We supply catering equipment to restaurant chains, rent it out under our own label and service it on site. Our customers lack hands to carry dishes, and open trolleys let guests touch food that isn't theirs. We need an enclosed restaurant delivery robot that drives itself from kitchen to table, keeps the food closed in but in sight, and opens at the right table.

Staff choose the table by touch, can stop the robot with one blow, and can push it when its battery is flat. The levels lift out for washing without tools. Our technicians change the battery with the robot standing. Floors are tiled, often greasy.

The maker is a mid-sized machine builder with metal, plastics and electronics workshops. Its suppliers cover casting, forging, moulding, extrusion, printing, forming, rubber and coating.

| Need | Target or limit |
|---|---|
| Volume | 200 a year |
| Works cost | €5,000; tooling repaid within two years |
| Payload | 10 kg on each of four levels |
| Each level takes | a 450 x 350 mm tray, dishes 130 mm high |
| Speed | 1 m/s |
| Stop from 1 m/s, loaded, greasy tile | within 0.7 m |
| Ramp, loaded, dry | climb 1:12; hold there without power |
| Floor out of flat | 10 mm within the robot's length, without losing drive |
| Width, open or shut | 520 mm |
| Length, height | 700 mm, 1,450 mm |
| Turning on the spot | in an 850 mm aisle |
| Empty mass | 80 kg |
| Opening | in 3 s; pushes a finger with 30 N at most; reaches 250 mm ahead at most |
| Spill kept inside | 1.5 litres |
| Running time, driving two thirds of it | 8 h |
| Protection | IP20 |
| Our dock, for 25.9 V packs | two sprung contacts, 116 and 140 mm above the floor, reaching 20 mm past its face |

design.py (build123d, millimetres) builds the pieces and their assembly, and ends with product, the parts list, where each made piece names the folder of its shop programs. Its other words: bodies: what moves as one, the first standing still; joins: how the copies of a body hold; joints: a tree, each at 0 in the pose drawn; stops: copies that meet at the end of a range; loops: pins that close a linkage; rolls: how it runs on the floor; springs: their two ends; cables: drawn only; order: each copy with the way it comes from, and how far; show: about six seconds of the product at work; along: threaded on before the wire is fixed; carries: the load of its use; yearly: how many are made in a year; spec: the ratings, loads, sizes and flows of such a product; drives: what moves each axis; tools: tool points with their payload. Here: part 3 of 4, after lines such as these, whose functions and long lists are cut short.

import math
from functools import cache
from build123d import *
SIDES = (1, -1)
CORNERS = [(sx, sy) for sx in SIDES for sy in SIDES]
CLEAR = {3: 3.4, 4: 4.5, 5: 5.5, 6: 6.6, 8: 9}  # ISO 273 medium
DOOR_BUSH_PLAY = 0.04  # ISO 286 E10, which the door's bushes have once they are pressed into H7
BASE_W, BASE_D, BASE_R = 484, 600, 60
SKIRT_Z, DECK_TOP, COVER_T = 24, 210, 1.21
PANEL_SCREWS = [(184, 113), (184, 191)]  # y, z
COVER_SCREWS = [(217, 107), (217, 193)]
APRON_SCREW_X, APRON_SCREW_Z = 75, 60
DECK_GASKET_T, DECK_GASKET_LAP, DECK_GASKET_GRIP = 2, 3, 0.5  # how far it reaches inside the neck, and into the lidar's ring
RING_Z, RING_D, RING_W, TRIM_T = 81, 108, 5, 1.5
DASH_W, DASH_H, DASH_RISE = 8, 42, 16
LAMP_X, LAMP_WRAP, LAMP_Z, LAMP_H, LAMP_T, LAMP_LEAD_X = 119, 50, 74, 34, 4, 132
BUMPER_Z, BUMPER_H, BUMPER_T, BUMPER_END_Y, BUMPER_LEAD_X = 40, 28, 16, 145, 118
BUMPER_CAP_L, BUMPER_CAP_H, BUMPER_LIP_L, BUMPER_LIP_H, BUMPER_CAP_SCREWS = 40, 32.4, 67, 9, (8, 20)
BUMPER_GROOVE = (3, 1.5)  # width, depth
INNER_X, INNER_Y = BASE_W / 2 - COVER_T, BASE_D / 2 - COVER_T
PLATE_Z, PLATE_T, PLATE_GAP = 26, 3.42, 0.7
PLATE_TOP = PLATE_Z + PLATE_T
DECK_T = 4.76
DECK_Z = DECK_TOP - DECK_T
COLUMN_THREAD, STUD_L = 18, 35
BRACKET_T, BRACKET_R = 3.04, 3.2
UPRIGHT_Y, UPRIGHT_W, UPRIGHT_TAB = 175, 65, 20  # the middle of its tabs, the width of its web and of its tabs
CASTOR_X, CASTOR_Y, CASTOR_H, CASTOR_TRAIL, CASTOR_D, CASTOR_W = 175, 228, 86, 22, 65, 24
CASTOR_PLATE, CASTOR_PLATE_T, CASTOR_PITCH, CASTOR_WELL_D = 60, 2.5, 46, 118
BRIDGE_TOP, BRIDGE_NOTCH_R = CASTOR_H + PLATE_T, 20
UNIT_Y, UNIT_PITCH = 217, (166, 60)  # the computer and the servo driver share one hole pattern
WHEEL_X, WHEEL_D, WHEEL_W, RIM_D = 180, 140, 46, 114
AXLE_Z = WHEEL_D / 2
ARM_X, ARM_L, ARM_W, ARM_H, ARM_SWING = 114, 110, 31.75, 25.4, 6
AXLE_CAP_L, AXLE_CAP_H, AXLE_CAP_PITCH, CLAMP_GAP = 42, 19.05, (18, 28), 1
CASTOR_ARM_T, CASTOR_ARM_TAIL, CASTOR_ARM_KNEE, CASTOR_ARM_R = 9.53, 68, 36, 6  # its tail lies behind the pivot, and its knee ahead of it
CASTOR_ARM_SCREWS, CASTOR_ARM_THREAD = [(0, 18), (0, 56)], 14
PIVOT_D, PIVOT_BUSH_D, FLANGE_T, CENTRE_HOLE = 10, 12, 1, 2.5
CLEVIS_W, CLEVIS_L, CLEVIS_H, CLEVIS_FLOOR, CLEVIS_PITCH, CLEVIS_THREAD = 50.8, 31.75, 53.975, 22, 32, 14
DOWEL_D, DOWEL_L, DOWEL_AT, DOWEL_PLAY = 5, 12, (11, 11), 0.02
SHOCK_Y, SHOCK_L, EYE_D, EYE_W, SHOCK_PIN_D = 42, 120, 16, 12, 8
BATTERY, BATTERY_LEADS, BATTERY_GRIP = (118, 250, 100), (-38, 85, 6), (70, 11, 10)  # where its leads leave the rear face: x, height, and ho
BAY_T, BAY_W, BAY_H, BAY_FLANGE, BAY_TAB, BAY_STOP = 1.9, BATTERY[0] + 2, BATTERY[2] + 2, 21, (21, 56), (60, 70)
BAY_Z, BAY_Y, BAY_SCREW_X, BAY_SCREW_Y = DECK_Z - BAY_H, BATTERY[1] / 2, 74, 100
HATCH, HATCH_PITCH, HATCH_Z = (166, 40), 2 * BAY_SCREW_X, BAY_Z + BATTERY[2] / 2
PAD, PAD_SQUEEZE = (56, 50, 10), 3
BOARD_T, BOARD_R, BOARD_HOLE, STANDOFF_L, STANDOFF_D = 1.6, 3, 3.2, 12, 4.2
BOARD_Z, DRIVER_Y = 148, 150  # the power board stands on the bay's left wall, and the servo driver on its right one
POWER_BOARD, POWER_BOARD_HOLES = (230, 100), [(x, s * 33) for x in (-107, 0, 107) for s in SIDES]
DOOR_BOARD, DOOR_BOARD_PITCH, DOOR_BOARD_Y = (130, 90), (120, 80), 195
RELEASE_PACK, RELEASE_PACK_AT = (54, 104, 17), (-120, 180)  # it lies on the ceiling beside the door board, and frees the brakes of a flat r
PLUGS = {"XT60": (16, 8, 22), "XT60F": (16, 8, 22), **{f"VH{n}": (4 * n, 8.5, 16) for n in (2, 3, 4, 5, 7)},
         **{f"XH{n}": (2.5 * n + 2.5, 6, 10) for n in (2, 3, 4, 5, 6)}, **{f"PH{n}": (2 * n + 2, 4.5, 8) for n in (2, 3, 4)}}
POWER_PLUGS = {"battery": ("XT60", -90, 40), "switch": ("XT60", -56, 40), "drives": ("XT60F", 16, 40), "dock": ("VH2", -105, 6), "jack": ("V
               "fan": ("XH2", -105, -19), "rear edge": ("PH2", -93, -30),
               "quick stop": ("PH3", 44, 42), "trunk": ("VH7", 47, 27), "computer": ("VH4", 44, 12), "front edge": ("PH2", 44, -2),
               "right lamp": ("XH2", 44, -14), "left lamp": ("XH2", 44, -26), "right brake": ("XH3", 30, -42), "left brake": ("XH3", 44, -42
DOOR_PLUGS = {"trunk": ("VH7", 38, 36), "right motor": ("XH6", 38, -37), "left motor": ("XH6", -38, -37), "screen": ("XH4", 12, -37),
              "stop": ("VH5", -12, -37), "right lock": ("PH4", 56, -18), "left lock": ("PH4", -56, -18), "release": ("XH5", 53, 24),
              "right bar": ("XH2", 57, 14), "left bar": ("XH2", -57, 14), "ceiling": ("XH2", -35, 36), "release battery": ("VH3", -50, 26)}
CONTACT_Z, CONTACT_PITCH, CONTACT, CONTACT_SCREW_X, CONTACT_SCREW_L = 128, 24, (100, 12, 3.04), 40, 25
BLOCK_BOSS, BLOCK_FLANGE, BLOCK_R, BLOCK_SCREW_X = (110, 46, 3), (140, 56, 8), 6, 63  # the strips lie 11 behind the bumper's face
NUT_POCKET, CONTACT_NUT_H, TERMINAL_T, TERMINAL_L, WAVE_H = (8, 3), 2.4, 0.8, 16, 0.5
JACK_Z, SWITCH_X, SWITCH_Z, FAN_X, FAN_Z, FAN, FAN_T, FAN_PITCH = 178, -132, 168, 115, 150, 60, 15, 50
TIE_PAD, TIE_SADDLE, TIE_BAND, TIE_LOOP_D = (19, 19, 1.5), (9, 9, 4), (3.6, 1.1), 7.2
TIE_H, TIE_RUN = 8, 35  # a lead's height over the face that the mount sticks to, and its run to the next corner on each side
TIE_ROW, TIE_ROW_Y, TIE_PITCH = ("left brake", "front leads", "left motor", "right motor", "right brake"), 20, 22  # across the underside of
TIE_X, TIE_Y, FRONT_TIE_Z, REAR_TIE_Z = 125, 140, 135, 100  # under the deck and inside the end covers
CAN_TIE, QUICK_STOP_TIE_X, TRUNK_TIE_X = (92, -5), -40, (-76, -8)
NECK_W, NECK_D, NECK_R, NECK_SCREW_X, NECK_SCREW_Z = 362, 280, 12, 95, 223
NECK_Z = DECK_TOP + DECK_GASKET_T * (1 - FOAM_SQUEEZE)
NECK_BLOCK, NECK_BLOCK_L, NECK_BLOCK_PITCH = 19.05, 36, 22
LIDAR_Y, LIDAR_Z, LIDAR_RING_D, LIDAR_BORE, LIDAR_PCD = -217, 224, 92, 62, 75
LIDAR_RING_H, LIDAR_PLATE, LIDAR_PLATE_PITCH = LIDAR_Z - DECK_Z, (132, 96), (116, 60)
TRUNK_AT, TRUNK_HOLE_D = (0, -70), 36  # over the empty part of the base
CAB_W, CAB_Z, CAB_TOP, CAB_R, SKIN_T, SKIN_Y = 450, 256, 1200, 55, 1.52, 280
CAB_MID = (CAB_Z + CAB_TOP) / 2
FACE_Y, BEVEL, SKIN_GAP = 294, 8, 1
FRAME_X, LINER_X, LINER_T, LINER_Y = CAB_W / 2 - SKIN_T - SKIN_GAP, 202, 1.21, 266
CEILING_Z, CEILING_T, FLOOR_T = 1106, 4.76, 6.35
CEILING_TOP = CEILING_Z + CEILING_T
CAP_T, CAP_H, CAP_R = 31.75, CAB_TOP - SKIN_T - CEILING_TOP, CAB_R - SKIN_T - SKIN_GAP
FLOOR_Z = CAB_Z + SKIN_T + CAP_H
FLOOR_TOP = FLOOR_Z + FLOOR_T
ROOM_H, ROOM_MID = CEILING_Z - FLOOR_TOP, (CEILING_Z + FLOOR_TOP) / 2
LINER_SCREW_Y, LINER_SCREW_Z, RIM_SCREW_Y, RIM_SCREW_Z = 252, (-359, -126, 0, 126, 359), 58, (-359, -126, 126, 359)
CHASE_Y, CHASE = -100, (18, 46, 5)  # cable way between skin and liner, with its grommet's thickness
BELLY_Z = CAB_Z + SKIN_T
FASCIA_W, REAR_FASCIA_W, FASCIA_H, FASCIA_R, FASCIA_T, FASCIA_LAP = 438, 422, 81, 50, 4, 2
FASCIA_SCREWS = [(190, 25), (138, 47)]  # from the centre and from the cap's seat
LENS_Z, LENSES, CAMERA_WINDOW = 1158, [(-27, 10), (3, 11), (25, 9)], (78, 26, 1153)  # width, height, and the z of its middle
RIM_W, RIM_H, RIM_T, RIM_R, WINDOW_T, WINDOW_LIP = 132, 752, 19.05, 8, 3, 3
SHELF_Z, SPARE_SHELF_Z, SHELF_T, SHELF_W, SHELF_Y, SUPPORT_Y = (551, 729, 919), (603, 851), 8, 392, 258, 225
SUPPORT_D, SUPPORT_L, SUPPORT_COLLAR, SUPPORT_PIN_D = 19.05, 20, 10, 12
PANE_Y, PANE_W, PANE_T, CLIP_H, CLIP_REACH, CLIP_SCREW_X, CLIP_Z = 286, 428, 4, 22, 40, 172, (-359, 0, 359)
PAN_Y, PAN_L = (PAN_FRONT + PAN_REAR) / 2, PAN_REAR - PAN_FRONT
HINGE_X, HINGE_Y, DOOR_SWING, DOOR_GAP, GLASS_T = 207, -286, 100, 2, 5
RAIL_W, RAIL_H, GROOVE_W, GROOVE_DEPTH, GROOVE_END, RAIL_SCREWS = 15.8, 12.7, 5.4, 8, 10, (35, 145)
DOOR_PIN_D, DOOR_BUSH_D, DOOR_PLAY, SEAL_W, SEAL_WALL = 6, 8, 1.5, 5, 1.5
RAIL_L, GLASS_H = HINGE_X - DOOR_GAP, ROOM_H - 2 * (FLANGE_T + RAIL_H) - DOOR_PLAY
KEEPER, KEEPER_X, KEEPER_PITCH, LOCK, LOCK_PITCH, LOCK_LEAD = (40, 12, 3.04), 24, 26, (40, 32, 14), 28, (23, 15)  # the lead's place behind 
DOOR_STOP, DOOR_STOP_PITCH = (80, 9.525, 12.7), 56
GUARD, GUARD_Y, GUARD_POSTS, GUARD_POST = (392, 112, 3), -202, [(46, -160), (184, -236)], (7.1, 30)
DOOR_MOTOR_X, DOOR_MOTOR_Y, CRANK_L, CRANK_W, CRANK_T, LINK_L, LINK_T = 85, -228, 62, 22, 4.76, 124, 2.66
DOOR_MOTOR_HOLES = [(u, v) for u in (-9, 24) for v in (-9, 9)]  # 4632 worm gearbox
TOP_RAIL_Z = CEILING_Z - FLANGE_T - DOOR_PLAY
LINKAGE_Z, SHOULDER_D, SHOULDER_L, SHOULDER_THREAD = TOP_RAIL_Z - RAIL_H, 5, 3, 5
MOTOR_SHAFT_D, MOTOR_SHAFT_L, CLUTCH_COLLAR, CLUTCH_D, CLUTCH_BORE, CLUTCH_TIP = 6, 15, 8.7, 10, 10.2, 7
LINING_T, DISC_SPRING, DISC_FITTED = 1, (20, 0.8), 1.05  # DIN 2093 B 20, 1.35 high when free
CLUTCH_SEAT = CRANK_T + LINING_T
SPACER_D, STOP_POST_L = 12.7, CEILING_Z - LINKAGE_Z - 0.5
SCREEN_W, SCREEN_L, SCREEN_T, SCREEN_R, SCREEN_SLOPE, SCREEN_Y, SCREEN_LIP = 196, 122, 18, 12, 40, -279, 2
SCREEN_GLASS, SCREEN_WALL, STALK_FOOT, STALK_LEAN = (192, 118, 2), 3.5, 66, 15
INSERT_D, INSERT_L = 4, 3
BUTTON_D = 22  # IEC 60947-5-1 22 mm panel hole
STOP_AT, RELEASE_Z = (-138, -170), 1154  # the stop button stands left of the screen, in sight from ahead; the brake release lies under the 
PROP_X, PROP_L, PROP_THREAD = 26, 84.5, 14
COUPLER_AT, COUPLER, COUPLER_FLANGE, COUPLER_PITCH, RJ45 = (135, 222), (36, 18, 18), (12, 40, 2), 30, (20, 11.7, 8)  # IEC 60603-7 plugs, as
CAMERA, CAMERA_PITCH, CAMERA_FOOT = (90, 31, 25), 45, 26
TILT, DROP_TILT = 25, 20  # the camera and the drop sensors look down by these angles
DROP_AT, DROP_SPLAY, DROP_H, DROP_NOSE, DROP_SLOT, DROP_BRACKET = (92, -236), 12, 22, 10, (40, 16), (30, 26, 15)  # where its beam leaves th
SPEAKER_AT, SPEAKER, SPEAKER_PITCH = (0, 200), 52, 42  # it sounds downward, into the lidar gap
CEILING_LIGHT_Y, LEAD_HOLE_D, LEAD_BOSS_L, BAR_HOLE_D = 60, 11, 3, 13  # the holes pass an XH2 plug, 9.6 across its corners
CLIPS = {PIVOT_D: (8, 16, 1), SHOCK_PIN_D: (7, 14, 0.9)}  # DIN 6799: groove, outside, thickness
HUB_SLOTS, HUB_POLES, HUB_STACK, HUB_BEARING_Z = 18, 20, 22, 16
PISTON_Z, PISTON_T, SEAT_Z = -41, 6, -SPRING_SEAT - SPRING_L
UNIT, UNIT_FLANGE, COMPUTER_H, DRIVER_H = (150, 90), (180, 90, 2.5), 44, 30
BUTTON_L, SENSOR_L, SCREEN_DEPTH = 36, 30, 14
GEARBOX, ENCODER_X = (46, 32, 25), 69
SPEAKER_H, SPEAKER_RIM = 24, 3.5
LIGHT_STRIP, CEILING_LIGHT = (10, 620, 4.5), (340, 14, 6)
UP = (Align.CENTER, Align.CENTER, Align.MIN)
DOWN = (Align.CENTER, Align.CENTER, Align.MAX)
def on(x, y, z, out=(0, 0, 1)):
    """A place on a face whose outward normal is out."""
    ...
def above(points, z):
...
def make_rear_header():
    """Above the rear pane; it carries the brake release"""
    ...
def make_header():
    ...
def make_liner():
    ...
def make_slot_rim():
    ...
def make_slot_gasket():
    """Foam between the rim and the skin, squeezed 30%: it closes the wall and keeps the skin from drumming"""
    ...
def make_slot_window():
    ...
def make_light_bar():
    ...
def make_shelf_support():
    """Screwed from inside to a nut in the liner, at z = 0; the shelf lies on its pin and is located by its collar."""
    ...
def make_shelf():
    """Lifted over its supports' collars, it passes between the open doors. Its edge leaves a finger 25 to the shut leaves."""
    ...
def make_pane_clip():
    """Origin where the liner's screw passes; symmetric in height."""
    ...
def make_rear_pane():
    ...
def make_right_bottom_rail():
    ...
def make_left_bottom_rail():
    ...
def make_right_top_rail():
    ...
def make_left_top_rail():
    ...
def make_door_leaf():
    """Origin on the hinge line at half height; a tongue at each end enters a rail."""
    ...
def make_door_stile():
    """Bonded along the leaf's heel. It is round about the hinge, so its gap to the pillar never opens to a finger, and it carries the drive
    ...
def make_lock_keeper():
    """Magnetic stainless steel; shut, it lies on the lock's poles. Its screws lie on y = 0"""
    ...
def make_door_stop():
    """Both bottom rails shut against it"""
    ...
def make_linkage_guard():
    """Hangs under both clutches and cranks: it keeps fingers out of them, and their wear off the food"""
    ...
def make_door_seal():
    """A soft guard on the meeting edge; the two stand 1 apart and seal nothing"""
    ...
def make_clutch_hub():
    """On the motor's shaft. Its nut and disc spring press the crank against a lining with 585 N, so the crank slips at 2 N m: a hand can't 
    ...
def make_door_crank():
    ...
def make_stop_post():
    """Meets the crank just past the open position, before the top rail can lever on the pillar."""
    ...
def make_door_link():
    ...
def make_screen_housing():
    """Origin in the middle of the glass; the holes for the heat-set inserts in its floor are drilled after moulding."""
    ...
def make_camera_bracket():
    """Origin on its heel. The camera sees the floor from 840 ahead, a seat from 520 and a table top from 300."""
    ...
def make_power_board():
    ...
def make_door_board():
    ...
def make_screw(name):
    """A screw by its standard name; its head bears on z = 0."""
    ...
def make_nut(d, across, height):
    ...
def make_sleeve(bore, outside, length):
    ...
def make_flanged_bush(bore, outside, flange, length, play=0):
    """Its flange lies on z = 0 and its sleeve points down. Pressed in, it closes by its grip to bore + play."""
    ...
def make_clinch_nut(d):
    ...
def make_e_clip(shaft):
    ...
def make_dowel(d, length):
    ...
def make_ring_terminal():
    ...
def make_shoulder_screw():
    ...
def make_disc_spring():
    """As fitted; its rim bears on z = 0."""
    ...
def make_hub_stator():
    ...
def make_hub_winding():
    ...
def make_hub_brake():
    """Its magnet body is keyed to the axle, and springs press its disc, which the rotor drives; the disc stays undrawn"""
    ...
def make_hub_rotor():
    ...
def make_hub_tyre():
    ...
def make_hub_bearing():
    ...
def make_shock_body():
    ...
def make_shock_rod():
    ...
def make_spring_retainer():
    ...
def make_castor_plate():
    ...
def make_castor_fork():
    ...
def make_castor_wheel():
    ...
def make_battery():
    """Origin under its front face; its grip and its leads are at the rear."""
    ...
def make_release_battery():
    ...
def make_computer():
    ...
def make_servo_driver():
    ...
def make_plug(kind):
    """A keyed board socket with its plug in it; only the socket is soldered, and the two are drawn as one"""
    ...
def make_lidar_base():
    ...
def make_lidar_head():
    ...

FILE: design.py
@cache
def make_bumper():
    """A pressure-sensitive rubber edge, bent round the +y end of the base."""
    x, y = (BASE_W + BUMPER_T) / 2, (BASE_D + BUMPER_T) / 2
    with BuildPart() as bumper:
        with BuildSketch():
            add(folded([(x, BUMPER_END_Y), (x, y), (-x, y), (-x, BUMPER_END_Y)], BUMPER_T, BASE_R))
        extrude(amount=BUMPER_H / 2, both=True)
        rim = [e for e in bumper.edges() if abs(e.center().Z) > 1 and (abs(e.center().X) > x + 4 or e.center().Y > y + 4 or
                                                                     e.geom_type == GeomType.CIRCLE and e.radius > BASE_R + 1)]
        fillet(rim, 6)
        with BuildSketch():
            width, depth = BUMPER_GROOVE
            x, y = x + BUMPER_T / 2, y + BUMPER_T / 2
            add(folded([(x, BUMPER_END_Y), (x, y), (-x, y), (-x, BUMPER_END_Y)], 2 * depth, BASE_R + BUMPER_T - depth))
        extrude(amount=width / 2, both=True, mode=Mode.SUBTRACT)
        lead_boss(on(-BUMPER_LEAD_X, BASE_D / 2, 0, (0, -1, 0)))
    return bumper.part


@cache
def make_corner_lamp():
    with BuildPart() as lamp:
        add(round_corner(0, 1.6, 12, LAMP_X + 5, LAMP_WRAP - 7))
        lead_boss(on(LAMP_LEAD_X - BASE_W / 2 + BASE_R, -BASE_R, 0, (0, 1, 0)))
    return lamp.part


@cache
def make_fan():
    with BuildPart() as fan:
        with BuildSketch():
            RectangleRounded(FAN, FAN, 4)
            Circle(FAN / 2 - 2, mode=Mode.SUBTRACT)
            Circle(12)
            with PolarLocations(20, 7):
                Rectangle(18, 4)
        extrude(amount=FAN_T)
        holes(grid((FAN_PITCH, FAN_PITCH)), 4.3)
    return fan.part


@cache
def make_stop_button():
    r = BUTTON_D / 2
    return turned((0, -BUTTON_L), (r - 1, -BUTTON_L), (r - 1, -14), (r, -14), (r, 0), (15, 0), (15, 6), (9, 6), (9, 11), (20, 11), (20, 16), (14, 20), (0, 21))


@cache
def make_panel_switch():
    r = BUTTON_D / 2
    return turned((0, -BUTTON_L), (r - 1, -BUTTON_L), (r - 1, -14), (r, -14), (r, 0), (13, 0), (12, 2), (9, 2), (9, 4), (0, 4))


@cache
def make_guarded_button():
    """Its head lies 3 below the rim of its collar, so that a wall or a trolley can't press it."""
    r = BUTTON_D / 2
    return turned((0, -BUTTON_L), (r - 1, -BUTTON_L), (r - 1, -14), (r, -14), (r, 0), (14, 0), (13, 7), (10, 7), (10, 2), (9, 2), (9, 4), (0, 4))


@cache
def make_network_coupler():
    """With both plugs in it, their latches upward; the three are drawn as one"""
    length, width, height = RJ45
    with BuildPart() as coupler:
        Box(*COUPLER, align=UP)
        Box(*COUPLER_FLANGE, align=UP)
        with Locations((0, 0, COUPLER[2] / 2)):
            Box(COUPLER[0] + 2 * length, width, height)
            Box(COUPLER[0] + length, 3.2, height / 2 + 2.5, align=UP)
        holes([(0, s * COUPLER_PITCH / 2) for s in SIDES], CLEAR[3])
    return coupler.part


@cache
def make_jack():
    return turned((0, -13), (3.25, -13), (3.25, -8), (4, -8), (4, 0), (5, 0), (5, 2), (2.8, 2), (2.8, -7), (0, -7))


@cache
def make_barrel_sensor(d):
    with BuildPart() as sensor:
        Cylinder(d / 2, SENSOR_L, align=UP)
    return sensor.part


@cache
def make_door_lock():
    """Hangs under z = 0, with its pole face on y = 0."""
    with BuildPart() as lock:
        Box(*LOCK, align=(Align.CENTER, Align.MIN, Align.MAX))
        lead_boss(Pos(0, LOCK_LEAD[0]), CEILING_T, LOCK_LEAD[1])
        holes([(s * LOCK_PITCH / 2, LOCK[1] / 4, 0) for s in SIDES], 3, 7)
    return lock.part


@cache
def make_grommet(hole, bore, sheet):
    """Its flange lies under z = 0, and its lip snaps over the sheet."""
    r, top = hole / 2, sheet + 1.2
    return turned((bore / 2, -2), (r + 1.5, -2), (r + 1.5, 0), (r, 0), (r, sheet), (r + 0.8, sheet), (r - 0.5, top), (bore / 2, top))


@cache
def make_cable_tie():
    """On its self-adhesive mount, with the lead along x. The loop has one size, whatever it is pulled tight on"""
    with BuildPart() as tie:
        Box(*TIE_PAD, align=UP)
        Box(*TIE_SADDLE, align=UP)
        with BuildSketch(Plane.YZ), Locations((0, TIE_H)):
            Circle(TIE_LOOP_D / 2 + TIE_BAND[1])
            Circle(TIE_LOOP_D / 2, mode=Mode.SUBTRACT)
        extrude(amount=TIE_BAND[0] / 2, both=True)
    return tie.part


@cache
def make_buffer():
    return turned((0, 0), (5, 0), (5, -2), (4, -3), (0, -3))


@cache
def make_insert():
    return turned((1.5, 0), (INSERT_D / 2, 0), (INSERT_D / 2, -INSERT_L), (1.5, -INSERT_L))


@cache
def make_door_motor():
    with BuildPart() as motor:
        with Locations((GEARBOX[0] / 2 - 15, 0)):
            Box(*GEARBOX, align=UP)
        fillet(motor.edges().filter_by(Axis.Z), 2)
        with Locations(on(GEARBOX[0] - 15, 0, GEARBOX[2] / 2, (1, 0, 0))):
            Cylinder(12.2, 45, align=UP)
        holes([(0, 0, 0)], MOTOR_SHAFT_D + 0.05, 20)
        holes(DOOR_MOTOR_HOLES, 3, 7)
    return motor.part


@cache
def make_door_motor_shaft():
    with BuildPart() as shaft:
        with Locations((0, 0, -MOTOR_SHAFT_L)):
            Cylinder(MOTOR_SHAFT_D / 2 - 0.01, MOTOR_SHAFT_L + 20, align=UP)
        with Locations((0, MOTOR_SHAFT_D / 2 + 0.5, -MOTOR_SHAFT_L)):
            Box(MOTOR_SHAFT_D, 2, 12, align=UP, mode=Mode.SUBTRACT)
    return shaft.part


@cache
def make_touchscreen():
    """Cover glass, display and the Android board behind it; z = 0 is the glass's face."""
    with BuildPart() as screen:
        with BuildSketch():
            RectangleRounded(*SCREEN_GLASS[:2], SCREEN_R - 2)
        extrude(amount=-SCREEN_GLASS[2])
        chamfer(screen.edges().group_by(Axis.Z)[0], 0.4)
        with Locations((0, 4, 0)):
            Box(165, 96, 6, align=DOWN)
        with Locations((0, 8, 0)):
            Box(130, 60, SCREEN_DEPTH, align=DOWN)
    return screen.part


@cache
def make_depth_camera():
    """Its back is y = 0 and it looks along -y."""
    with BuildPart() as camera:
        with BuildSketch(Plane.XZ):
            SlotOverall(CAMERA[0], CAMERA[2])
        extrude(amount=CAMERA[1])
        for x, d in LENSES:
            holes([on(x, -CAMERA[1], 0, (0, -1, 0))], d - 2, 2)
        holes([on(s * CAMERA_PITCH / 2, 0, 0, (0, 1, 0)) for s in SIDES], 3, 6)
    return camera.part


@cache
def make_speaker():
    with BuildPart() as speaker:
        with BuildSketch():
            RectangleRounded(SPEAKER, SPEAKER, 5)
        extrude(amount=SPEAKER_RIM)
        add(turned((0, SPEAKER_RIM), (24, SPEAKER_RIM), (15, 13), (16, 13), (16, SPEAKER_H), (0, SPEAKER_H)))
        add(turned((0, 0), (22, 0), (7, 9), (0, 7)), mode=Mode.SUBTRACT)
        holes(grid((SPEAKER_PITCH, SPEAKER_PITCH)), CLEAR[3])
    return speaker.part


@cache
def make_light_strip():
    with BuildPart() as strip:
        Box(*LIGHT_STRIP, align=UP)
    return strip.part


@cache
def make_ceiling_light():
    with BuildPart() as light:
        Box(*CEILING_LIGHT, align=UP)
        lead_boss(on(CEILING_LEAD_X, 0, 0, (0, 0, -1)), CEILING_T + LEAD_BOSS_L)
    return light.part

# ---------------------------------------------------------------- where each copy stands
def flank(s, x, z=0):
    """An upright face that looks to side s; its own y is up."""
    return Plane((s * x, 0, z), x_dir=(0, s, 0), z_dir=(s, 0, 0)).location


def end_face(sy, y, z, up=1):
    """An upright face that looks to the front (-1) or the rear (1); its own y is up or down."""
    return Plane((0, sy * y, z), x_dir=(-up * sy, 0, 0), z_dir=(0, sy, 0)).location


OVER, QUARTER = Rot(180, 0, 0), Rot(0, 0, 90)
ENDS = (Rot(0, 0, 180), Rot(0, 0, 0))  # front, rear
PIVOTS = [Pos(s * ARM_X, -ARM_L, AXLE_Z) for s in SIDES]
AXLES = [Pos(s * ARM_X, 0, AXLE_Z) for s in SIDES]
HUBS = [flank(s, WHEEL_X, AXLE_Z) for s in SIDES]
SHOCKS = [Pos(s * ARM_X, SHOCK_Y, AXLE_Z + SHOCK_L) for s in SIDES]
PIVOT_PINS = [flank(s, ARM_X + CLEVIS_W / 2, AXLE_Z) * Pos(-s * ARM_L, 0) for s in SIDES]
SHOCK_PINS = [flank(s, ARM_X + ARM_W / 2, z) * Pos(s * SHOCK_Y, 0) for s in SIDES for z in (AXLE_Z, AXLE_Z + SHOCK_L)]
CASTOR_BOLTS = [p for at in FRONT_CASTORS + REAR_CASTORS for p in grid((CASTOR_PITCH, CASTOR_PITCH), *at)]
CASTOR_PLACES = [Pos(*at) for at in FRONT_CASTORS + REAR_CASTORS]
PANELS = [flank(s, INNER_X) for s in SIDES]
WALLS = [flank(s, LINER_X, ROOM_MID) for s in SIDES]
REAR = end_face(1, BASE_D / 2, 0)  # its own x points to the robot's -x
CONTACTS = REAR * Pos(0, CONTACT_Z, -COVER_T)
STRIP_FACE = BLOCK_BOSS[2] + CONTACT[2]
CAPS = [end_face(sy, FACE_Y - CAP_T, z, up) for sy in (-1, 1) for z, up in ((CEILING_TOP, 1), (FLOOR_Z, -1))]
CORNER_LAMPS = [Pos(s * (BASE_W / 2 - BASE_R), BASE_R - BASE_D / 2, LAMP_Z) * Rot(0, 90 - 90 * s, 0) for s in SIDES]
BOTTOM_RAILS = [Pos(*at, FLOOR_TOP + FLANGE_T) * Rot(0, 0, turn) for at, turn in zip(HINGES, (0, 180))]
TOP_RAILS = [Pos(*at, TOP_RAIL_Z) * turn for at, turn in zip(HINGES, (OVER, Rot(0, 180, 0)))]
GLASS_Y, GLASS_Z = HINGE_Y - (GROOVE_W - GLASS_T) / 2, FLOOR_TOP + FLANGE_T + RAIL_H + GLASS_H / 2
CRANKS = [Pos(s * SHAFT.X, SHAFT.Y, LINKAGE_Z) * Rot(0, 0, 90 + s * (CRANK_SHUT - 90)) for s in SIDES]
SCREEN = Pos(0, SCREEN_Y, CAB_TOP) * SCREEN_PLANE.location
DOOR_BOARD_Z = CEILING_Z + STANDOFF_L
BOARDS = {"power": flank(-1, BAY_W / 2 + STANDOFF_L, BOARD_Z) * Pos(-BAY_Y, 0), "door": Pos(0, DOOR_BOARD_Y, DOOR_BOARD_Z)}
SOCKETS = {(board, name): (kind, BOARDS[board] * Pos(x, y, BOARD_T)) for board, plugs in (("power", POWER_PLUGS), ("door", DOOR_PLUGS)) for name, (kind, x, y) in plugs.items()}
DRIVER = flank(1, BAY_W / 2 + STANDOFF_L, BOARD_Z) * Pos(DRIVER_Y, 0)
HATCH_AT = end_face(1, BATTERY[1], HATCH_Z)
HATCH_HOLES = [HATCH_AT * Pos(s * HATCH_PITCH / 2, 0) for s in SIDES]
TERMINALS = [CONTACTS * Pos(CONTACT_SCREW_X, s * CONTACT_PITCH / 2, -BLOCK_FLANGE[2] - CONTACT_NUT_H) * OVER for s in SIDES]
SWITCH, RELEASE = REAR * Pos(-SWITCH_X, SWITCH_Z), end_face(1, FACE_Y + FASCIA_T, RELEASE_Z)
KEEPERS = [Pos(s * KEEPER_X, 0) * end_face(1, RAIL_BACK_Y, LINKAGE_Z + GROOVE_DEPTH / 2) for s in SIDES]
CAMERA_SEAT = Pos(0, CAMERA_Y, CEILING_TOP) * leaning(CAMERA_H)
DROP_SEATS = [heel * leaning(DROP_H, DROP_TILT) * Rot(-90, 0, 0) for heel in DROP_HEELS]  # z points up the beam
SUPPORTS = [at * Pos(*hole) * Rot(0, 180, 0) for at in WALLS for hole in SUPPORT_HOLES[:2 * len(SHELF_Z)]]
GUARD_Z = CEILING_TOP - GUARD_POST[1] - GUARD[2]
TIES = {  # the piece that each sticks to, and its place; its own x points to the rear, to the right or up
    **{name: ("Battery bay", Pos((k - len(TIE_ROW) // 2) * TIE_PITCH, TIE_ROW_Y, BAY_Z - BAY_T) * QUARTER * OVER) for k, name in enumerate(TIE_ROW)},
    "quick stop": ("Battery bay", Pos(QUICK_STOP_TIE_X, TIE_Y, BAY_Z - BAY_T) * OVER),
    "outer trunk": ("Bottom plate", Pos(TRUNK_TIE_X[0], BAY_Y - POWER_PLUGS["trunk"][1], PLATE_TOP)),
    "inner trunk": ("Bottom plate", Pos(TRUNK_TIE_X[1], 0, PLATE_TOP) * QUARTER),
    **{name: ("Deck", Pos(*at, DECK_Z) * QUARTER * OVER) for name, at in (("right deck", (TIE_X, -TIE_Y)), ("left deck", (-TIE_X, -TIE_Y)), ("front CAN", CAN_TIE), ("rear CAN", (TIE_X, TIE_Y)))},
    **{name: ("Front cover", Pos(s * TIE_X, 0) * end_face(-1, INNER_Y, FRONT_TIE_Z) * QUARTER * OVER) for name, s in zip(("right cover", "left cover"), SIDES)},
    "rear cover": ("Rear cover", Pos(-TIE_X, 0) * end_face(1, INNER_Y, REAR_TIE_Z) * QUARTER * OVER),
}

PLACES = {
    "Bottom plate": [Pos(0, 0, PLATE_Z)],
    "Drop bracket": DROP_HEELS,
    "Drop bracket screw": below(DROP_SCREWS, BELLY_Z),
    "Drop sensor": [at * Pos(0, 0, -DROP_NOSE) for at in DROP_SEATS],
    "Sensor nut": [at * Pos(0, 0, BRACKET_T) for at in DROP_SEATS],
    "Computer stand": [ENDS[0]],
    "Stand nut": above(STAND_FEET, PLATE_TOP + PLATE_T),
    "Stand screw": below(STAND_FEET, PLATE_Z),
    "Castor bridge": [ENDS[1]],
    "Clinch nut": above(CASTOR_BOLTS[8:], BRIDGE_TOP),
    "Bridge nut": above(BRIDGE_FEET, PLATE_TOP + PLATE_T),
    "Castor plate": CASTOR_PLACES, "Castor fork": CASTOR_PLACES, "Castor wheel": CASTOR_PLACES,
    "Castor screw": below(CASTOR_BOLTS, CASTOR_H - CASTOR_PLATE_T),
    "Computer": [Pos(0, -UNIT_Y, BRIDGE_TOP)],
    "Servo driver": [DRIVER],
    "Unit screw": [at * Pos(x, y, UNIT_FLANGE[2]) for at in (Pos(0, -UNIT_Y, BRIDGE_TOP), DRIVER) for x, y in grid(UNIT_PITCH)],
    "Bridge screw": below(BRIDGE_FEET, PLATE_Z),
    "Swing arm": PIVOTS,
    "Castor arm": [Pos(s * ARM_X, -ARM_L, CASTOR_H + CASTOR_ARM_T / 2) * Rot(0, 90 - 90 * s, 0) for s in SIDES],
    "Castor arm screw": [at * place for at in PIVOTS for place in above(CASTOR_ARM_SCREWS, CASTOR_H + CASTOR_ARM_T - AXLE_Z)],
    "Pivot bush": [at * on(s * ARM_W / 2, 0, 0, (s, 0, 0)) for at in PIVOTS for s in SIDES],
    "Hub stator": HUBS, "Hub winding": HUBS, "Hub brake": HUBS, "Hub rotor": HUBS, "Hub tyre": HUBS,
    "Hub bearing": [at * Pos(0, 0, s * HUB_BEARING_Z - 4) for at in HUBS for s in SIDES],
    "Axle cap": AXLES,
    "Axle screw": [at * place for at in AXLES for place in below(grid(AXLE_CAP_PITCH), -CLAMP_GAP / 2 - AXLE_CAP_H)],
    "Pivot clevis": [Pos(s * ARM_X, -ARM_L, PLATE_TOP) * Rot(0, 0, 90 - 90 * s) for s in SIDES],
    "Clevis dowel": above(DOWELS, PLATE_Z),
    "Pivot pin": PIVOT_PINS,
    "Pivot clip": [at * Pos(0, 0, -CLEVIS_W - 0.25 - CLIPS[PIVOT_D][2]) for at in PIVOT_PINS],
    "Shock body": SHOCKS, "Shock rod": SHOCKS,
    "Suspension spring": [at * Pos(0, 0, SEAT_Z) for at in SHOCKS],
    "Spring retainer": [at * Pos(0, 0, SEAT_Z) for at in SHOCKS],
    "Shock hanger": [Pos(s * ARM_X, SHOCK_Y, DECK_Z) * Rot(0, 0, 90 - 90 * s) for s in SIDES],
    "Shock pin": SHOCK_PINS,
    "Shock clip": [at * Pos(0, 0, -ARM_W - 0.25 - CLIPS[SHOCK_PIN_D][2]) for at in SHOCK_PINS],
    "Clevis screw": below(CLEVIS_FEET, PLATE_Z),
    "Battery": [Pos(0, 0, BAY_Z)],
    "Release battery": [Pos(*RELEASE_PACK_AT, CEILING_TOP)],
    "Battery hatch": [HATCH_AT],
    "Hatch screw": [at * Pos(0, 0, BRACKET_T) for at in HATCH_HOLES],
    "Battery pad": [end_face(1, PAD_SQUEEZE - PAD[2], BAY_Z + BAY_STOP[1] - PAD[1] / 2 - 5)],
    "Battery bay": [Pos(0, 0, 0)],
    "Bay nut": below(BAY_SCREWS, DECK_Z - BAY_T) + [at * Pos(0, 0, -BAY_T) * OVER for at in HATCH_HOLES],
    "Bay screw": above(BAY_SCREWS, DECK_TOP),
    "Standoff": BAY_POSTS + above(grid(DOOR_BOARD_PITCH, y=DOOR_BOARD_Y), CEILING_Z),
    "Power board": [BOARDS["power"]],
    "Door board": [BOARDS["door"]],
    "Board screw": [BOARDS[board] * Pos(x, y, BOARD_T) for board, screws in (("power", POWER_BOARD_HOLES), ("door", grid(DOOR_BOARD_PITCH))) for x, y in screws],
    **{f"Plug {kind}": [at for k, at in SOCKETS.values() if k == kind] for kind in PLUGS},
    "Upright": [Pos(sx * INNER_X, sy * UPRIGHT_Y, (PLATE_TOP + DECK_Z) / 2) * Rot(0, 90 - 90 * sx, 0) * Rot(90 - 90 * sy, 0, 0) for sx, sy in CORNERS],
    "Upright screw": below(UPRIGHT_FEET, PLATE_Z),
    "Post": above(POSTS, PLATE_TOP),
    "Post screw": below(POSTS, PLATE_Z),
    "Deck": [Pos(0, 0, DECK_Z)],
    "Deck seal": [Pos(0, 0, DECK_Z)],
    "Deck screw": above(DECK_SCREWS, DECK_TOP),
    "Hanger screw": above(HANGER_SCREWS, DECK_TOP),
    "Lidar plate": [Pos(0, LIDAR_Y, DECK_Z - BRACKET_T)],
    "Lidar plate screw": below(grid(LIDAR_PLATE_PITCH, y=LIDAR_Y), DECK_Z - BRACKET_T),
    "Lidar ring": [Pos(0, LIDAR_Y, DECK_Z)],
    "Lidar base": [Pos(0, LIDAR_Y, LIDAR_Z)], "Lidar head": [Pos(0, LIDAR_Y, LIDAR_Z)],
    "Lidar screw": below([(x, LIDAR_Y + y) for x, y in LIDAR_HOLES], DECK_Z - BRACKET_T),
    "Neck block": [Pos(0, 0, DECK_TOP) * at for at in NECK_BLOCKS],
    "Neck block screw": above(NECK_BLOCK_SCREWS, DECK_TOP + NECK_BLOCK),
    "Column": above(POSTS, DECK_TOP),
    "Column stud": above(POSTS, DECK_TOP + (STUD_L - DECK_T) / 2),
    "Deck gasket": [Pos(0, 0, DECK_TOP)],
    "Top cover": [Pos(0, 0, DECK_TOP + DECK_GASKET_T)],
    "Neck": [Pos(0, 0, NECK_Z)],
    "Neck screw": [flank(s, NECK_W / 2, NECK_SCREW_Z) for s in SIDES] + [end_face(-1, NECK_D / 2, NECK_SCREW_Z) * Pos(s * NECK_SCREW_X, 0) for s in SIDES],
    "Front cover": [ENDS[0]],
    "Corner lamp": CORNER_LAMPS, "Corner lens": CORNER_LAMPS,
    "Rear cover": [ENDS[1]],
    "Contact block": [CONTACTS],
    "Charging strip": [CONTACTS * Pos(0, s * CONTACT_PITCH / 2, BLOCK_BOSS[2]) for s in SIDES],
    "Contact screw": [CONTACTS * Pos(x, y, STRIP_FACE) for x, y in CONTACT_SCREWS],
    "Contact nut": [CONTACTS * Pos(x, y, z) * OVER for z in (BLOCK_BOSS[2], -BLOCK_FLANGE[2]) for x, y in CONTACT_SCREWS] + [at * Pos(0, 0, TERMINAL_T + WAVE_H) for at in TERMINALS],
    "Ring terminal": TERMINALS,
    "Terminal washer": [at * Pos(0, 0, TERMINAL_T) for at in TERMINALS],
    "Contact block screw": [REAR * Pos(s * BLOCK_SCREW_X, CONTACT_Z) for s in SIDES],
    "Charging jack": [REAR * Pos(0, JACK_Z)],
    "Main switch": [SWITCH],
    "Brake release": [RELEASE],
    "Fan": [REAR * Pos(-FAN_X, FAN_Z, -COVER_T - FAN_T)],
    "Fan screw": [REAR * Pos(x, y) for x, y in grid((FAN_PITCH, FAN_PITCH), -FAN_X, FAN_Z)],
    "Fan nut": [REAR * Pos(x, y, -COVER_T - FAN_T) * OVER for x, y in grid((FAN_PITCH, FAN_PITCH), -FAN_X, FAN_Z)],
    "Cover screw": [flank(sx, BASE_W / 2, z) * Pos(sy * y, 0) for sx, sy in CORNERS for y, z in COVER_SCREWS],
    "Apron screw": [end_face(sy, BASE_D / 2, APRON_SCREW_Z) * Pos(sx * APRON_SCREW_X, 0) for sy, sx in CORNERS],
    "Side panel": PANELS,
    "Side ring": [at * Pos(0, RING_Z, COVER_T) for at in PANELS],
    "Side dash": [at * Pos(0, RING_Z + DASH_RISE, COVER_T) for at in PANELS],
    "Bumper cap": [at * Pos(s * BUMPER_END_Y, BUMPER_Z, COVER_T) * Rot(0, 0, 90 - 90 * s) for at in PANELS for s in SIDES],
    "Bumper cap screw": [at * Pos(s * (BUMPER_END_Y - y), BUMPER_Z) * OVER for at in PANELS for s in SIDES for y in BUMPER_CAP_SCREWS],
    "Panel screw": [at * Pos(s * y, z, COVER_T) for at in PANELS for s in SIDES for y, z in PANEL_SCREWS],
    "Bumper": [Pos(0, 0, BUMPER_Z) * end for end in ENDS],
    "Cable tie": [at for _, at in TIES.values()],
    "Floor plate": [Pos(0, 0, FLOOR_Z)],
    "Floor screw": above(POSTS, FLOOR_TOP),
    "Floor seal": [Pos(s * LINER_X, PAN_Y, FLOOR_TOP) * Rot(0, 0, 90 + 90 * s) * Rot(90, 0, 0) for s in SIDES],
    "Sill seal": [Pos(0, PAN_Y - s * PAN_L / 2, FLOOR_TOP) * Rot(0, 0, 90 * s) * Rot(90, 0, 0) for s in SIDES],
    "Spill tray": [Pos(0, PAN_Y, FLOOR_TOP)],
    "Door stop": [Pos(0, RAIL_BACK_Y + DOOR_STOP[1] / 2, FLOOR_TOP)],
    "Door stop screw": below(DOOR_STOP_SCREWS, FLOOR_Z),
    "Door pin": above(HINGES, FLOOR_Z) + below(HINGES, CEILING_TOP),
    "Pillar": [Pos(0, 0, ROOM_MID) * turn for turn in (Rot(0, 0, 0), OVER, Rot(0, 180, 0), Rot(0, 0, 180))],
    "Pillar screw": below(PORTS, FLOOR_Z) + above(PORTS, CEILING_TOP),
    "Liner": WALLS,
    "Slot rim": [at * Pos(0, 0, LINER_T) for at in WALLS],
    "Slot gasket": [at * Pos(0, 0, LINER_T + RIM_T) for at in WALLS],
    "Slot window": [at * Pos(0, 0, LINER_T) for at in WALLS],
    "Light strip": [at * Pos(0, 0, LINER_T + WINDOW_T) for at in WALLS],
    "Light bar": [at * Pos(0, 0, LINER_T + WINDOW_T) for at in WALLS],
    "Rim screw": [at * Pos(s * RIM_SCREW_Y, z) * OVER for at in WALLS for s in SIDES for z in RIM_SCREW_Z],
    "Support nut": [at * Pos(*hole, LINER_T) for at in WALLS for hole in SUPPORT_HOLES],
    "Shelf support": SUPPORTS,
    "Support screw": [at * Pos(0, 0, SUPPORT_L) for at in SUPPORTS],
    "Liner screw": [on(sx * LINER_X, sy * LINER_SCREW_Y, ROOM_MID + z, (-sx, 0, 0)) for sx, sy in CORNERS for z in LINER_SCREW_Z if sy < 0 or z not in CLIP_Z],
    "Pane clip": [Pos(s * LINER_X, LINER_SCREW_Y, ROOM_MID + z) * Rot(0, 90 - 90 * s, 0) for s in SIDES for z in CLIP_Z],
    "Clip screw": [on(s * (LINER_X - BRACKET_T), LINER_SCREW_Y, ROOM_MID + z, (-s, 0, 0)) for s in SIDES for z in CLIP_Z],
    "Right bottom rail": BOTTOM_RAILS[:1], "Left bottom rail": BOTTOM_RAILS[1:], "Right top rail": TOP_RAILS[:1], "Left top rail": TOP_RAILS[1:],
    "Door bush": [rail * OVER for pair in zip(BOTTOM_RAILS, TOP_RAILS) for rail in pair],
    "Door leaf": [Pos(s * HINGE_X, GLASS_Y, GLASS_Z) * Rot(90, 0, 0) * Rot(0, 90 - 90 * s, 0) for s in SIDES],
    "Door seal": [Pos(s * DOOR_GAP, GLASS_Y, GLASS_Z) * Rot(0, 0, 90 - 90 * s) for s in SIDES],
    "Door stile": [Pos(s * HINGE_X, HINGE_Y, GLASS_Z) * Rot(0, 0, 90 - 90 * s) for s in SIDES],
    "Lock keeper": KEEPERS,
    "Keeper screw": [at * Pos(s * KEEPER_PITCH / 2, 0, KEEPER[2]) for at in KEEPERS for s in SIDES],
    "Rail screw": [on(s * (HINGE_X - x), GLASS_Y + GLASS_T / 2 + 5, GLASS_Z + up * (GLASS_H + GROOVE_DEPTH) / 2, (0, 1, 0)) for s, up in CORNERS for x in RAIL_SCREWS],
    "Ceiling plate": [Pos(0, 0, CEILING_Z)],
    "Door motor": [Pos(s * SHAFT.X, SHAFT.Y, CEILING_TOP) * Rot(0, 0, 90 - 90 * s) for s in SIDES],
    "Door motor shaft": [at * Pos(0, 0, CEILING_TOP - LINKAGE_Z) for at in CRANKS],
    "Door motor screw": below(MOTOR_SCREWS, CEILING_Z),
    "Clutch hub": CRANKS, "Door crank": CRANKS, "Disc spring": CRANKS,
    "Clutch lining": [at * Pos(0, 0, CRANK_T) for at in CRANKS],
    "Clutch nut": [at * Pos(0, 0, -DISC_FITTED) * OVER for at in CRANKS],
    "Clutch screw": [at * on(0, MOTOR_SHAFT_D / 2 - 0.5 + 8, CLUTCH_SEAT + CLUTCH_COLLAR / 2, (0, 1, 0)) for at in CRANKS],
    "Stop post": above(STOP_POSTS, CEILING_Z - STOP_POST_L),
    "Stop post screw": above(STOP_POSTS, CEILING_TOP),
    "Roof prop": above(PROPS, CEILING_TOP),
    "Prop screw": below(PROPS, CEILING_Z),
    "Prop buffer": below(PROPS, CEILING_TOP + PROP_L),
    "Door link": [Pos(s * LUG_PIN.X, LUG_PIN.Y, LINKAGE_Z - SHOULDER_L) * Rot(0, 0, 90 + s * (heading(CRANK_PIN - LUG_PIN) - 90)) for s in SIDES],
    "Link screw": below([(s * p.X, p.Y) for s in SIDES for p in (LUG_PIN, CRANK_PIN)], LINKAGE_Z - SHOULDER_L),
    "Door lock": [Pos(s * KEEPER_X, LOCK_Y, CEILING_Z) for s in SIDES],
    "Lock screw": above(LOCK_SCREWS, CEILING_TOP),
    "Guard post": below(GUARD_SCREWS, CEILING_TOP),
    "Linkage guard": [Pos(0, GUARD_Y, GUARD_Z)],
    "Guard screw": below(GUARD_SCREWS, GUARD_Z),
    "Thin nut": [REAR * Pos(0, JACK_Z, -COVER_T) * OVER],
    "Camera bracket": [Pos(0, CAMERA_Y, CEILING_TOP)],
    "Camera bracket screw": above(CAMERA_FEET, CEILING_TOP + BRACKET_T),
    "Depth camera": [CAMERA_SEAT],
    "Camera screw": [CAMERA_SEAT * on(s * CAMERA_PITCH / 2, BRACKET_T, 0, (0, 1, 0)) for s in SIDES],
    "Network coupler": [Pos(*COUPLER_AT, CEILING_TOP)],
    "Coupler screw": above(COUPLER_SCREWS, CEILING_TOP + COUPLER_FLANGE[2]),
    "Speaker": [Pos(*SPEAKER_AT, BELLY_Z + SKIN_T)],
    "Speaker screw": below(SPEAKER_SCREWS, BELLY_Z),
    "Speaker nut": above(SPEAKER_SCREWS, BELLY_Z + SKIN_T + SPEAKER_RIM),
    "Lead grommet": below(BAR_LEADS, CEILING_TOP),
    "Chase grommet": [Pos(FRAME_X, CHASE_Y, z) for z in (FLOOR_Z, CEILING_Z)],
    "Ceiling light": [Pos(0, CEILING_LIGHT_Y, CEILING_Z) * OVER],
    "Skin": [Pos(0, 0, CAB_MID)],
    "Belly plate": [Pos(0, 0, BELLY_Z)],
    "Belly nut": above(BELLY_SCREWS, BELLY_Z + SKIN_T),
    "Belly screw": below(BELLY_SCREWS, CAB_Z),
    "Grommet": [Pos(*TRUNK_AT, BELLY_Z)],
    "Screen housing": [SCREEN],
    "Touchscreen": [SCREEN],
    "Screen insert": below([(x, SCREEN_Y + y) for x, y in SCREEN_FEET], CAB_TOP),
    "Screen screw": below([(x, SCREEN_Y + y) for x, y in SCREEN_FEET], CAB_TOP - SKIN_T),
    "Stop button": [Pos(*STOP_AT, CAB_TOP)],
    "Button nut": [at * Pos(0, 0, -sheet) * OVER for at, sheet in ((SWITCH, COVER_T), (RELEASE, FASCIA_T), (Pos(*STOP_AT, CAB_TOP), SKIN_T))],
    "End cap": CAPS,
    "Cap screw": above(CAP_SCREWS, FLOOR_TOP) + below(CAP_SCREWS, CEILING_Z),
    "Skin screw": below(SKIN_SCREWS, CAB_Z) + above(SKIN_SCREWS, CAB_TOP),
    "Header": [CAPS[0] * Pos(0, 0, CAP_T)],
    "Fascia": [CAPS[1] * Pos(0, 0, CAP_T)],
    "Rear header": [CAPS[2] * Pos(0, 0, CAP_T)],
    "Rear fascia": [CAPS[3] * Pos(0, 0, CAP_T)],
    "Fascia screw": [at * Pos(s * x, y, CAP_T + FASCIA_T) for at in CAPS[1:] for s in SIDES for x, y in FASCIA_SCREWS],
    "Shelf": [Pos(0, 0, z) for z in SHELF_Z],
    "Rear pane": [end_face(1, PANE_Y, ROOM_MID)],
    "Pane washer": [on(s * CLIP_SCREW_X, PANE_Y + PANE_T, ROOM_MID + z, (0, 1, 0)) for s in SIDES for z in CLIP_Z],
    "Pane screw": [on(s * CLIP_SCREW_X, PANE_Y + PANE_T + 0.5, ROOM_MID + z, (0, 1, 0)) for s in SIDES for z in CLIP_Z],
}

# Screws in metal carry a locking patch, and the clutch nuts get thread locker. The rails' set screws have nylon tips
SCREWS = {
    "Castor screw": "ISO7380 M6x12", "Unit screw": "ISO7380 M3x6", "Bridge screw": "ISO7380 M5x10", "Axle screw": "ISO4762 M5x30",
    "Clevis screw": "ISO7380 M6x16", "Bay screw": "ISO10642 M4x10", "Hatch screw": "ISO7380 M4x8", "Board screw": "ISO7380 M3x6", "Upright screw": "ISO7380 M3x8",
    "Post screw": "ISO7380 M8x20", "Hanger screw": "ISO7380 M5x16", "Lidar screw": "ISO4762 M3x25", "Lidar plate screw": "ISO7380 M3x6", "Neck block screw": "ISO4762 M4x25",
    "Deck screw": "ISO10642 M3x8", "Neck screw": "ISO7380 M3x8", "Contact screw": f"ISO10642 M3x{CONTACT_SCREW_L}", "Contact block screw": "TAPPING 2.9x9.5",
    "Fan screw": "ISO7380 M4x20", "Cover screw": "ISO7380 M3x5", "Apron screw": "ISO7380 M3x5", "Bumper cap screw": "TAPPING 2.9x9.5",
    "Panel screw": "ISO7380 M4x6", "Floor screw": "ISO10642 M6x20", "Pillar screw": "ISO10642 M5x16", "Rim screw": "TAPPING 2.9x9.5",
    "Support screw": "ISO7380 M4x25", "Liner screw": "ISO7380 M4x6", "Clip screw": "ISO7380 M4x10", "Rail screw": "ISO4026 M3x5",
    "Door motor screw": "ISO10642 M3x10", "Clutch screw": "ISO4026 M4x8", "Stop post screw": "ISO7380 M5x16", "Prop screw": "ISO10642 M5x16",
    "Camera bracket screw": "ISO7380 M4x8", "Camera screw": "ISO7380 M3x6", "Speaker screw": "ISO7380 M3x8", "Screen screw": "ISO7380 M3x5",
    "Cap screw": "ISO10642 M4x16", "Skin screw": "ISO7380 M4x10", "Fascia screw": "ISO7380 M4x12", "Pane screw": "ISO7380 M3x8",
    "Column stud": f"ISO4026 M8x{STUD_L}", "Drop bracket screw": "ISO7380 M4x6", "Belly screw": "ISO7380 M4x6", "Door stop screw": "ISO10642 M4x16",
    "Keeper screw": "ISO10642 M3x8", "Lock screw": "ISO10642 M3x10", "Guard screw": "ISO7380 M4x10",
    "Stand screw": "ISO7380 M5x10", "Castor arm screw": "ISO7380 M6x20", "Coupler screw": "ISO7380 M3x6",
}


def copies(piece, shape=None):
    return [place * (shape or make_screw(SCREWS[piece])) for place in PLACES[piece]]


if __name__ == "__main__":
    assembly = Compound(children=[
        *copies("Bottom plate", make_bottom_plate()),  # Bottom plate
        *copies("Drop sensor", make_barrel_sensor(12)),  # Drop sensor
        *copies("Sensor nut", make_nut(12, 18, 6)),  # Sensor nut
        *copies("Drop bracket", make_drop_bracket()),  # Drop bracket
        *copies("Drop bracket screw"),  # Drop bracket screw
        *copies("Computer stand", make_computer_stand()),  # Computer stand

        *copies("Stand nut", make_clinch_nut(5)),  # Stand nut
        *copies("Stand screw"),  # Stand screw
        *copies("Castor bridge", make_castor_bridge()),  # Castor bridge
        *copies("Clinch nut", make_clinch_nut(6)),  # Clinch nut
        *copies("Bridge nut", make_clinch_nut(5)),  # Bridge nut
        *copies("Castor plate", make_castor_plate()),  # Castor plate
        *copies("Castor fork", make_castor_fork()),  # Castor fork
        *copies("Castor wheel", make_castor_wheel()),  # Castor wheel
        *copies("Castor screw"),  # Castor screw
        *copies("Computer", make_computer()),  # Computer
        *copies("Servo driver", make_servo_driver()),  # Servo driver
        *copies("Unit screw"),  # Unit screw
        *copies("Bridge screw"),  # Bridge screw
        *copies("Swing arm", make_swing_arm()),  # Swing arm
        *copies("Castor arm", make_castor_arm()),  # Castor arm
        *copies("Castor arm screw"),  # Castor arm screw
        *copies("Pivot bush", make_flanged_bush(PIVOT_D, PIVOT_BUSH_D, 18, 11)),  # Pivot bush
        *copies("Hub stator", make_hub_stator()),  # Hub stator
        *copies("Hub winding", make_hub_winding()),  # Hub winding
        *copies("Hub brake", make_hub_brake()),  # Hub brake
        *copies("Hub rotor", make_hub_rotor()),  # Hub rotor
        *copies("Hub tyre", make_hub_tyre()),  # Hub tyre
        *copies("Hub bearing", make_hub_bearing()),  # Hub bearing
        *copies("Axle cap", make_axle_cap()),  # Axle cap
        *copies("Axle screw"),  # Axle screw
        *copies("Pivot clevis", make_pivot_clevis()),  # Pivot clevis
        *copies("Clevis dowel", make_dowel(DOWEL_D, DOWEL_L)),  # Clevis dowel
        *copies("Pivot pin", make_pivot_pin()),  # Pivot pin
        *copies("Pivot clip", make_e_clip(PIVOT_D)),  # Pivot clip
        *copies("Shock body", make_shock_body()),  # Shock body
        *copies("Shock rod", make_shock_rod()),  # Shock rod
        *copies("Suspension spring", make_suspension_spring()),  # Suspension spring
        *copies("Spring retainer", make_spring_retainer()),  # Spring retainer
        *copies("Shock hanger", make_shock_hanger()),  # Shock hanger
        *copies("Shock pin", make_shock_pin()),  # Shock pin
        *copies("Shock clip", make_e_clip(SHOCK_PIN_D)),  # Shock clip
        *copies("Clevis screw"),  # Clevis screw
        *copies("Release battery", make_release_battery()),  # Release battery
        *copies("Battery", make_battery()),  # Battery
        *copies("Battery hatch", make_battery_hatch()),  # Battery hatch
        *copies("Hatch screw"),  # Hatch screw
        *copies("Battery pad", make_battery_pad()),  # Battery pad
        *copies("Battery bay", make_battery_bay()),  # Battery bay
        *copies("Bay nut", make_clinch_nut(4)),  # Bay nut
        *copies("Bay screw"),  # Bay screw
        *copies("Standoff", make_sleeve(3, STANDOFF_D, STANDOFF_L)),  # Standoff
        *copies("Power board", make_power_board()),  # Power board
        *copies("Door board", make_door_board()),  # Door board
        *copies("Board screw"),  # Board screw
        *copies("Plug XT60", make_plug("XT60")),  # Plug XT60
        *copies("Plug XT60F", make_plug("XT60F")),  # Plug XT60F
        *copies("Plug VH2", make_plug("VH2")),  # Plug VH2
        *copies("Plug VH3", make_plug("VH3")),  # Plug VH3
        *copies("Plug VH4", make_plug("VH4")),  # Plug VH4
        *copies("Plug VH5", make_plug("VH5")),  # Plug VH5
        *copies("Plug VH7", make_plug("VH7")),  # Plug VH7
        *copies("Plug XH2", make_plug("XH2")),  # Plug XH2
        *copies("Plug XH3", make_plug("XH3")),  # Plug XH3
        *copies("Plug XH4", make_plug("XH4")),  # Plug XH4
        *copies("Plug XH5", make_plug("XH5")),  # Plug XH5
        *copies("Plug XH6", make_plug("XH6")),  # Plug XH6
        *copies("Plug PH2", make_plug("PH2")),  # Plug PH2
        *copies("Plug PH3", make_plug("PH3")),  # Plug PH3
        *copies("Plug PH4", make_plug("PH4")),  # Plug PH4
        *copies("Upright", make_upright()),  # Upright
        *copies("Upright screw"),  # Upright screw
        *copies("Post", make_post()),  # Post
        *copies("Post screw"),  # Post screw
        *copies("Deck", make_deck()),  # Deck
        *copies("Deck seal", make_deck_seal()),  # Deck seal
        *copies("Deck screw"),  # Deck screw
        *copies("Hanger screw"),  # Hanger screw
        *copies("Lidar plate", make_lidar_plate()),  # Lidar plate
        *copies("Lidar plate screw"),  # Lidar plate screw
        *copies("Lidar ring", make_lidar_ring()),  # Lidar ring
        *copies("Lidar base", make_lidar_base()),  # Lidar base
        *copies("Lidar head", make_lidar_head()),  # Lidar head
        *copies("Lidar screw"),  # Lidar screw
        *copies("Neck block", make_neck_block()),  # Neck block
        *copies("Neck block screw"),  # Neck block screw
        *copies("Column", make_column()),  # Column
        *copies("Column stud"),  # Column stud
        *copies("Deck gasket", make_deck_gasket()),  # Deck gasket
        *copies("Top cover", make_top_cover()),  # Top cover
        *copies("Neck", make_neck()),  # Neck
        *copies("Neck screw"),  # Neck screw
        *copies("Front cover", make_front_cover()),  # Front cover
        *copies("Corner lamp", make_corner_lamp()),  # Corner lamp
        *copies("Corner lens", make_corner_lens()),  # Corner lens
        *copies("Rear cover", make_rear_cover()),  # Rear cover
        *copies("Contact block", make_contact_block()),  # Contact block
        *copies("Charging strip", make_charging_strip()),  # Charging strip
        *copies("Contact screw"),  # Contact screw
        *copies("Contact nut", make_nut(3, 5.5, CONTACT_NUT_H)),  # Contact nut
        *copies("Ring terminal", make_ring_terminal()),  # Ring terminal
        *copies("Terminal washer", make_sleeve(3.2, 7, WAVE_H)),  # Terminal washer
        *copies("Contact block screw"),  # Contact block screw
        *copies("Charging jack", make_jack()),  # Charging jack
        *copies("Main switch", make_panel_switch()),  # Main switch
        *copies("Brake release", make_guarded_button()),  # Brake release
        *copies("Fan", make_fan()),  # Fan
        *copies("Fan screw"),  # Fan screw
        *copies("Fan nut", make_nut(4, 7, 3.2)),  # Fan nut
        *copies("Cover screw"),  # Cover screw
        *copies("Apron screw"),  # Apron screw
        *copies("Side panel", make_side_panel()),  # Side panel
        *copies("Side ring", make_side_ring()),  # Side ring
        *copies("Side dash", make_side_dash()),  # Side dash
        *copies("Bumper cap", make_bumper_cap()),  # Bumper cap
        *copies("Bumper cap screw"),  # Bumper cap screw
        *copies("Panel screw"),  # Panel screw
        *copies("Bumper", make_bumper()),  # Bumper
        *copies("Cable tie", make_cable_tie()),  # Cable tie
        *copies("Floor plate", make_floor_plate()),  # Floor plate
        *copies("Floor screw"),  # Floor screw
        *copies("Floor seal", make_floor_seal()),  # Floor seal
        *copies("Sill seal", make_sill_seal()),  # Sill seal
        *copies("Spill tray", make_spill_tray()),  # Spill tray
        *copies("Door stop", make_door_stop()),  # Door stop
        *copies("Door stop screw"),  # Door stop screw
        *copies("Door pin", make_dowel(DOOR_PIN_D, 16)),  # Door pin
        *copies("Pillar", make_pillar()),  # Pillar
        *copies("Pillar screw"),  # Pillar screw
        *copies("Liner", make_liner()),  # Liner
        *copies("Slot rim", make_slot_rim()),  # Slot rim
        *copies("Slot gasket", make_slot_gasket()),  # Slot gasket
        *copies("Slot window", make_slot_window()),  # Slot window
        *copies("Light strip", make_light_strip()),  # Light strip
        *copies("Light bar", make_light_bar()),  # Light bar
        *copies("Rim screw"),  # Rim screw
        *copies("Support nut", make_clinch_nut(4)),  # Support nut
        *copies("Shelf support", make_shelf_support()),  # Shelf support
        *copies("Support screw"),  # Support screw
        *copies("Liner screw"),  # Liner screw
        *copies("Pane clip", make_pane_clip()),  # Pane clip
        *copies("Clip screw"),  # Clip screw
        *copies("Right bottom rail", make_right_bottom_rail()),  # Right bottom rail
        *copies("Left bottom rail", make_left_bottom_rail()),  # Left bottom rail
        *copies("Right top rail", make_right_top_rail()),  # Right top rail
        *copies("Left top rail", make_left_top_rail()),  # Left top rail
        *copies("Door bush", make_flanged_bush(DOOR_PIN_D, DOOR_BUSH_D, 12, 9, DOOR_BUSH_PLAY)),  # Door bush
        *copies("Door leaf", make_door_leaf()),  # Door leaf
        *copies("Door seal", make_door_seal()),  # Door seal
        *copies("Door stile", make_door_stile()),  # Door stile
        *copies("Lock keeper", make_lock_keeper()),  # Lock keeper
        *copies("Keeper screw"),  # Keeper screw
        *copies("Rail screw"),  # Rail screw
        *copies("Ceiling plate", make_ceiling_plate()),  # Ceiling plate
        *copies("Door motor", make_door_motor()),  # Door motor
        *copies("Door motor shaft", make_door_motor_shaft()),  # Door motor shaft
        *copies("Door motor screw"),  # Door motor screw
        *copies("Clutch hub", make_clutch_hub()),  # Clutch hub
        *copies("Clutch lining", make_sleeve(CLUTCH_BORE, CRANK_W, LINING_T)),  # Clutch lining
        *copies("Door crank", make_door_crank()),  # Door crank
        *copies("Disc spring", make_disc_spring()),  # Disc spring
        *copies("Clutch nut", make_nut(CLUTCH_D, 16, 5)),  # Clutch nut
        *copies("Clutch screw"),  # Clutch screw
        *copies("Stop post", make_stop_post()),  # Stop post
        *copies("Stop post screw"),  # Stop post screw
        *copies("Roof prop", make_roof_prop()),  # Roof prop
        *copies("Prop screw"),  # Prop screw
        *copies("Prop buffer", make_buffer()),  # Prop buffer
        *copies("Door link", make_door_link()),  # Door link
        *copies("Link screw", make_shoulder_screw()),  # Link screw
        *copies("Door lock", make_door_lock()),  # Door lock
        *copies("Lock screw"),  # Lock screw
        *copies("Guard post", make_sleeve(4, *GUARD_POST)),  # Guard post
        *copies("Linkage guard", make_linkage_guard()),  # Linkage guard
        *copies("Guard screw"),  # Guard screw
        *copies("Thin nut", make_nut(8, 13, 4)),  # Thin nut
        *copies("Camera bracket", make_camera_bracket()),  # Camera bracket
        *copies("Camera bracket screw"),  # Camera bracket screw
        *copies("Depth camera", make_depth_camera()),  # Depth camera
        *copies("Camera screw"),  # Camera screw
        *copies("Network coupler", make_network_coupler()),  # Network coupler
        *copies("Coupler screw"),  # Coupler screw
        *copies("Speaker", make_speaker()),  # Speaker
        *copies("Speaker screw"),  # Speaker screw
        *copies("Speaker nut", make_nut(3, 5.5, 2.4)),  # Speaker nut
        *copies("Lead grommet", make_grommet(BAR_HOLE_D, 10, CEILING_T)),  # Lead grommet
        *copies("Chase grommet", make_chase_grommet()),  # Chase grommet
        *copies("Ceiling light", make_ceiling_light()),  # Ceiling light
        *copies("Skin", make_skin()),  # Skin
        *copies("Belly plate", make_belly_plate()),  # Belly plate
        *copies("Belly nut", make_clinch_nut(4)),  # Belly nut
        *copies("Belly screw"),  # Belly screw
        *copies("Grommet", make_grommet(TRUNK_HOLE_D, 28, SKIN_T)),  # Grommet
        *copies("Screen housing", make_screen_housing()),  # Screen housing
        *copies("Touchscreen", make_touchscreen()),  # Touchscreen
        *copies("Screen insert", make_insert()),  # Screen insert
        *copies("Screen screw"),  # Screen screw
        *copies("Stop button", make_stop_button()),  # Stop button
        *copies("Button nut", make_nut(BUTTON_D, 27, 4)),  # Button nut
        *copies("End cap", make_end_cap()),  # End cap
        *copies("Cap screw"),  # Cap screw
        *copies("Skin screw"),  # Skin screw
        *copies("Header", make_header()),  # Header
        *copies("Fascia", make_fascia()),  # Fascia
        *copies("Rear header", make_rear_header()),  # Rear header
        *copies("Rear fascia", make_rear_fascia()),  # Rear fascia
        *copies("Fascia screw"),  # Fascia screw
        *copies("Shelf", make_shelf()),  # Shelf
        *copies("Rear pane", make_rear_pane()),  # Rear pane
        *copies("Pane washer", make_sleeve(3.2, 7, 0.5)),  # Pane washer
        *copies("Pane screw"),  # Pane screw
    ])


# ---------------------------------------------------------------- product
def each(piece, part=0, of=1):
    """The names of a piece's copies, or of one of several equal shares of them."""
    count = len(PLACES[piece]) // of
    return [f"{piece}-{k + 1}" for k in range(part * count, (part + 1) * count)]


def half(k, *pieces):
    """The right (0) or left (1), or else the front (0) or rear (1), copies of these pieces."""
    return [name for piece in pieces for name in each(piece, k, 2)]
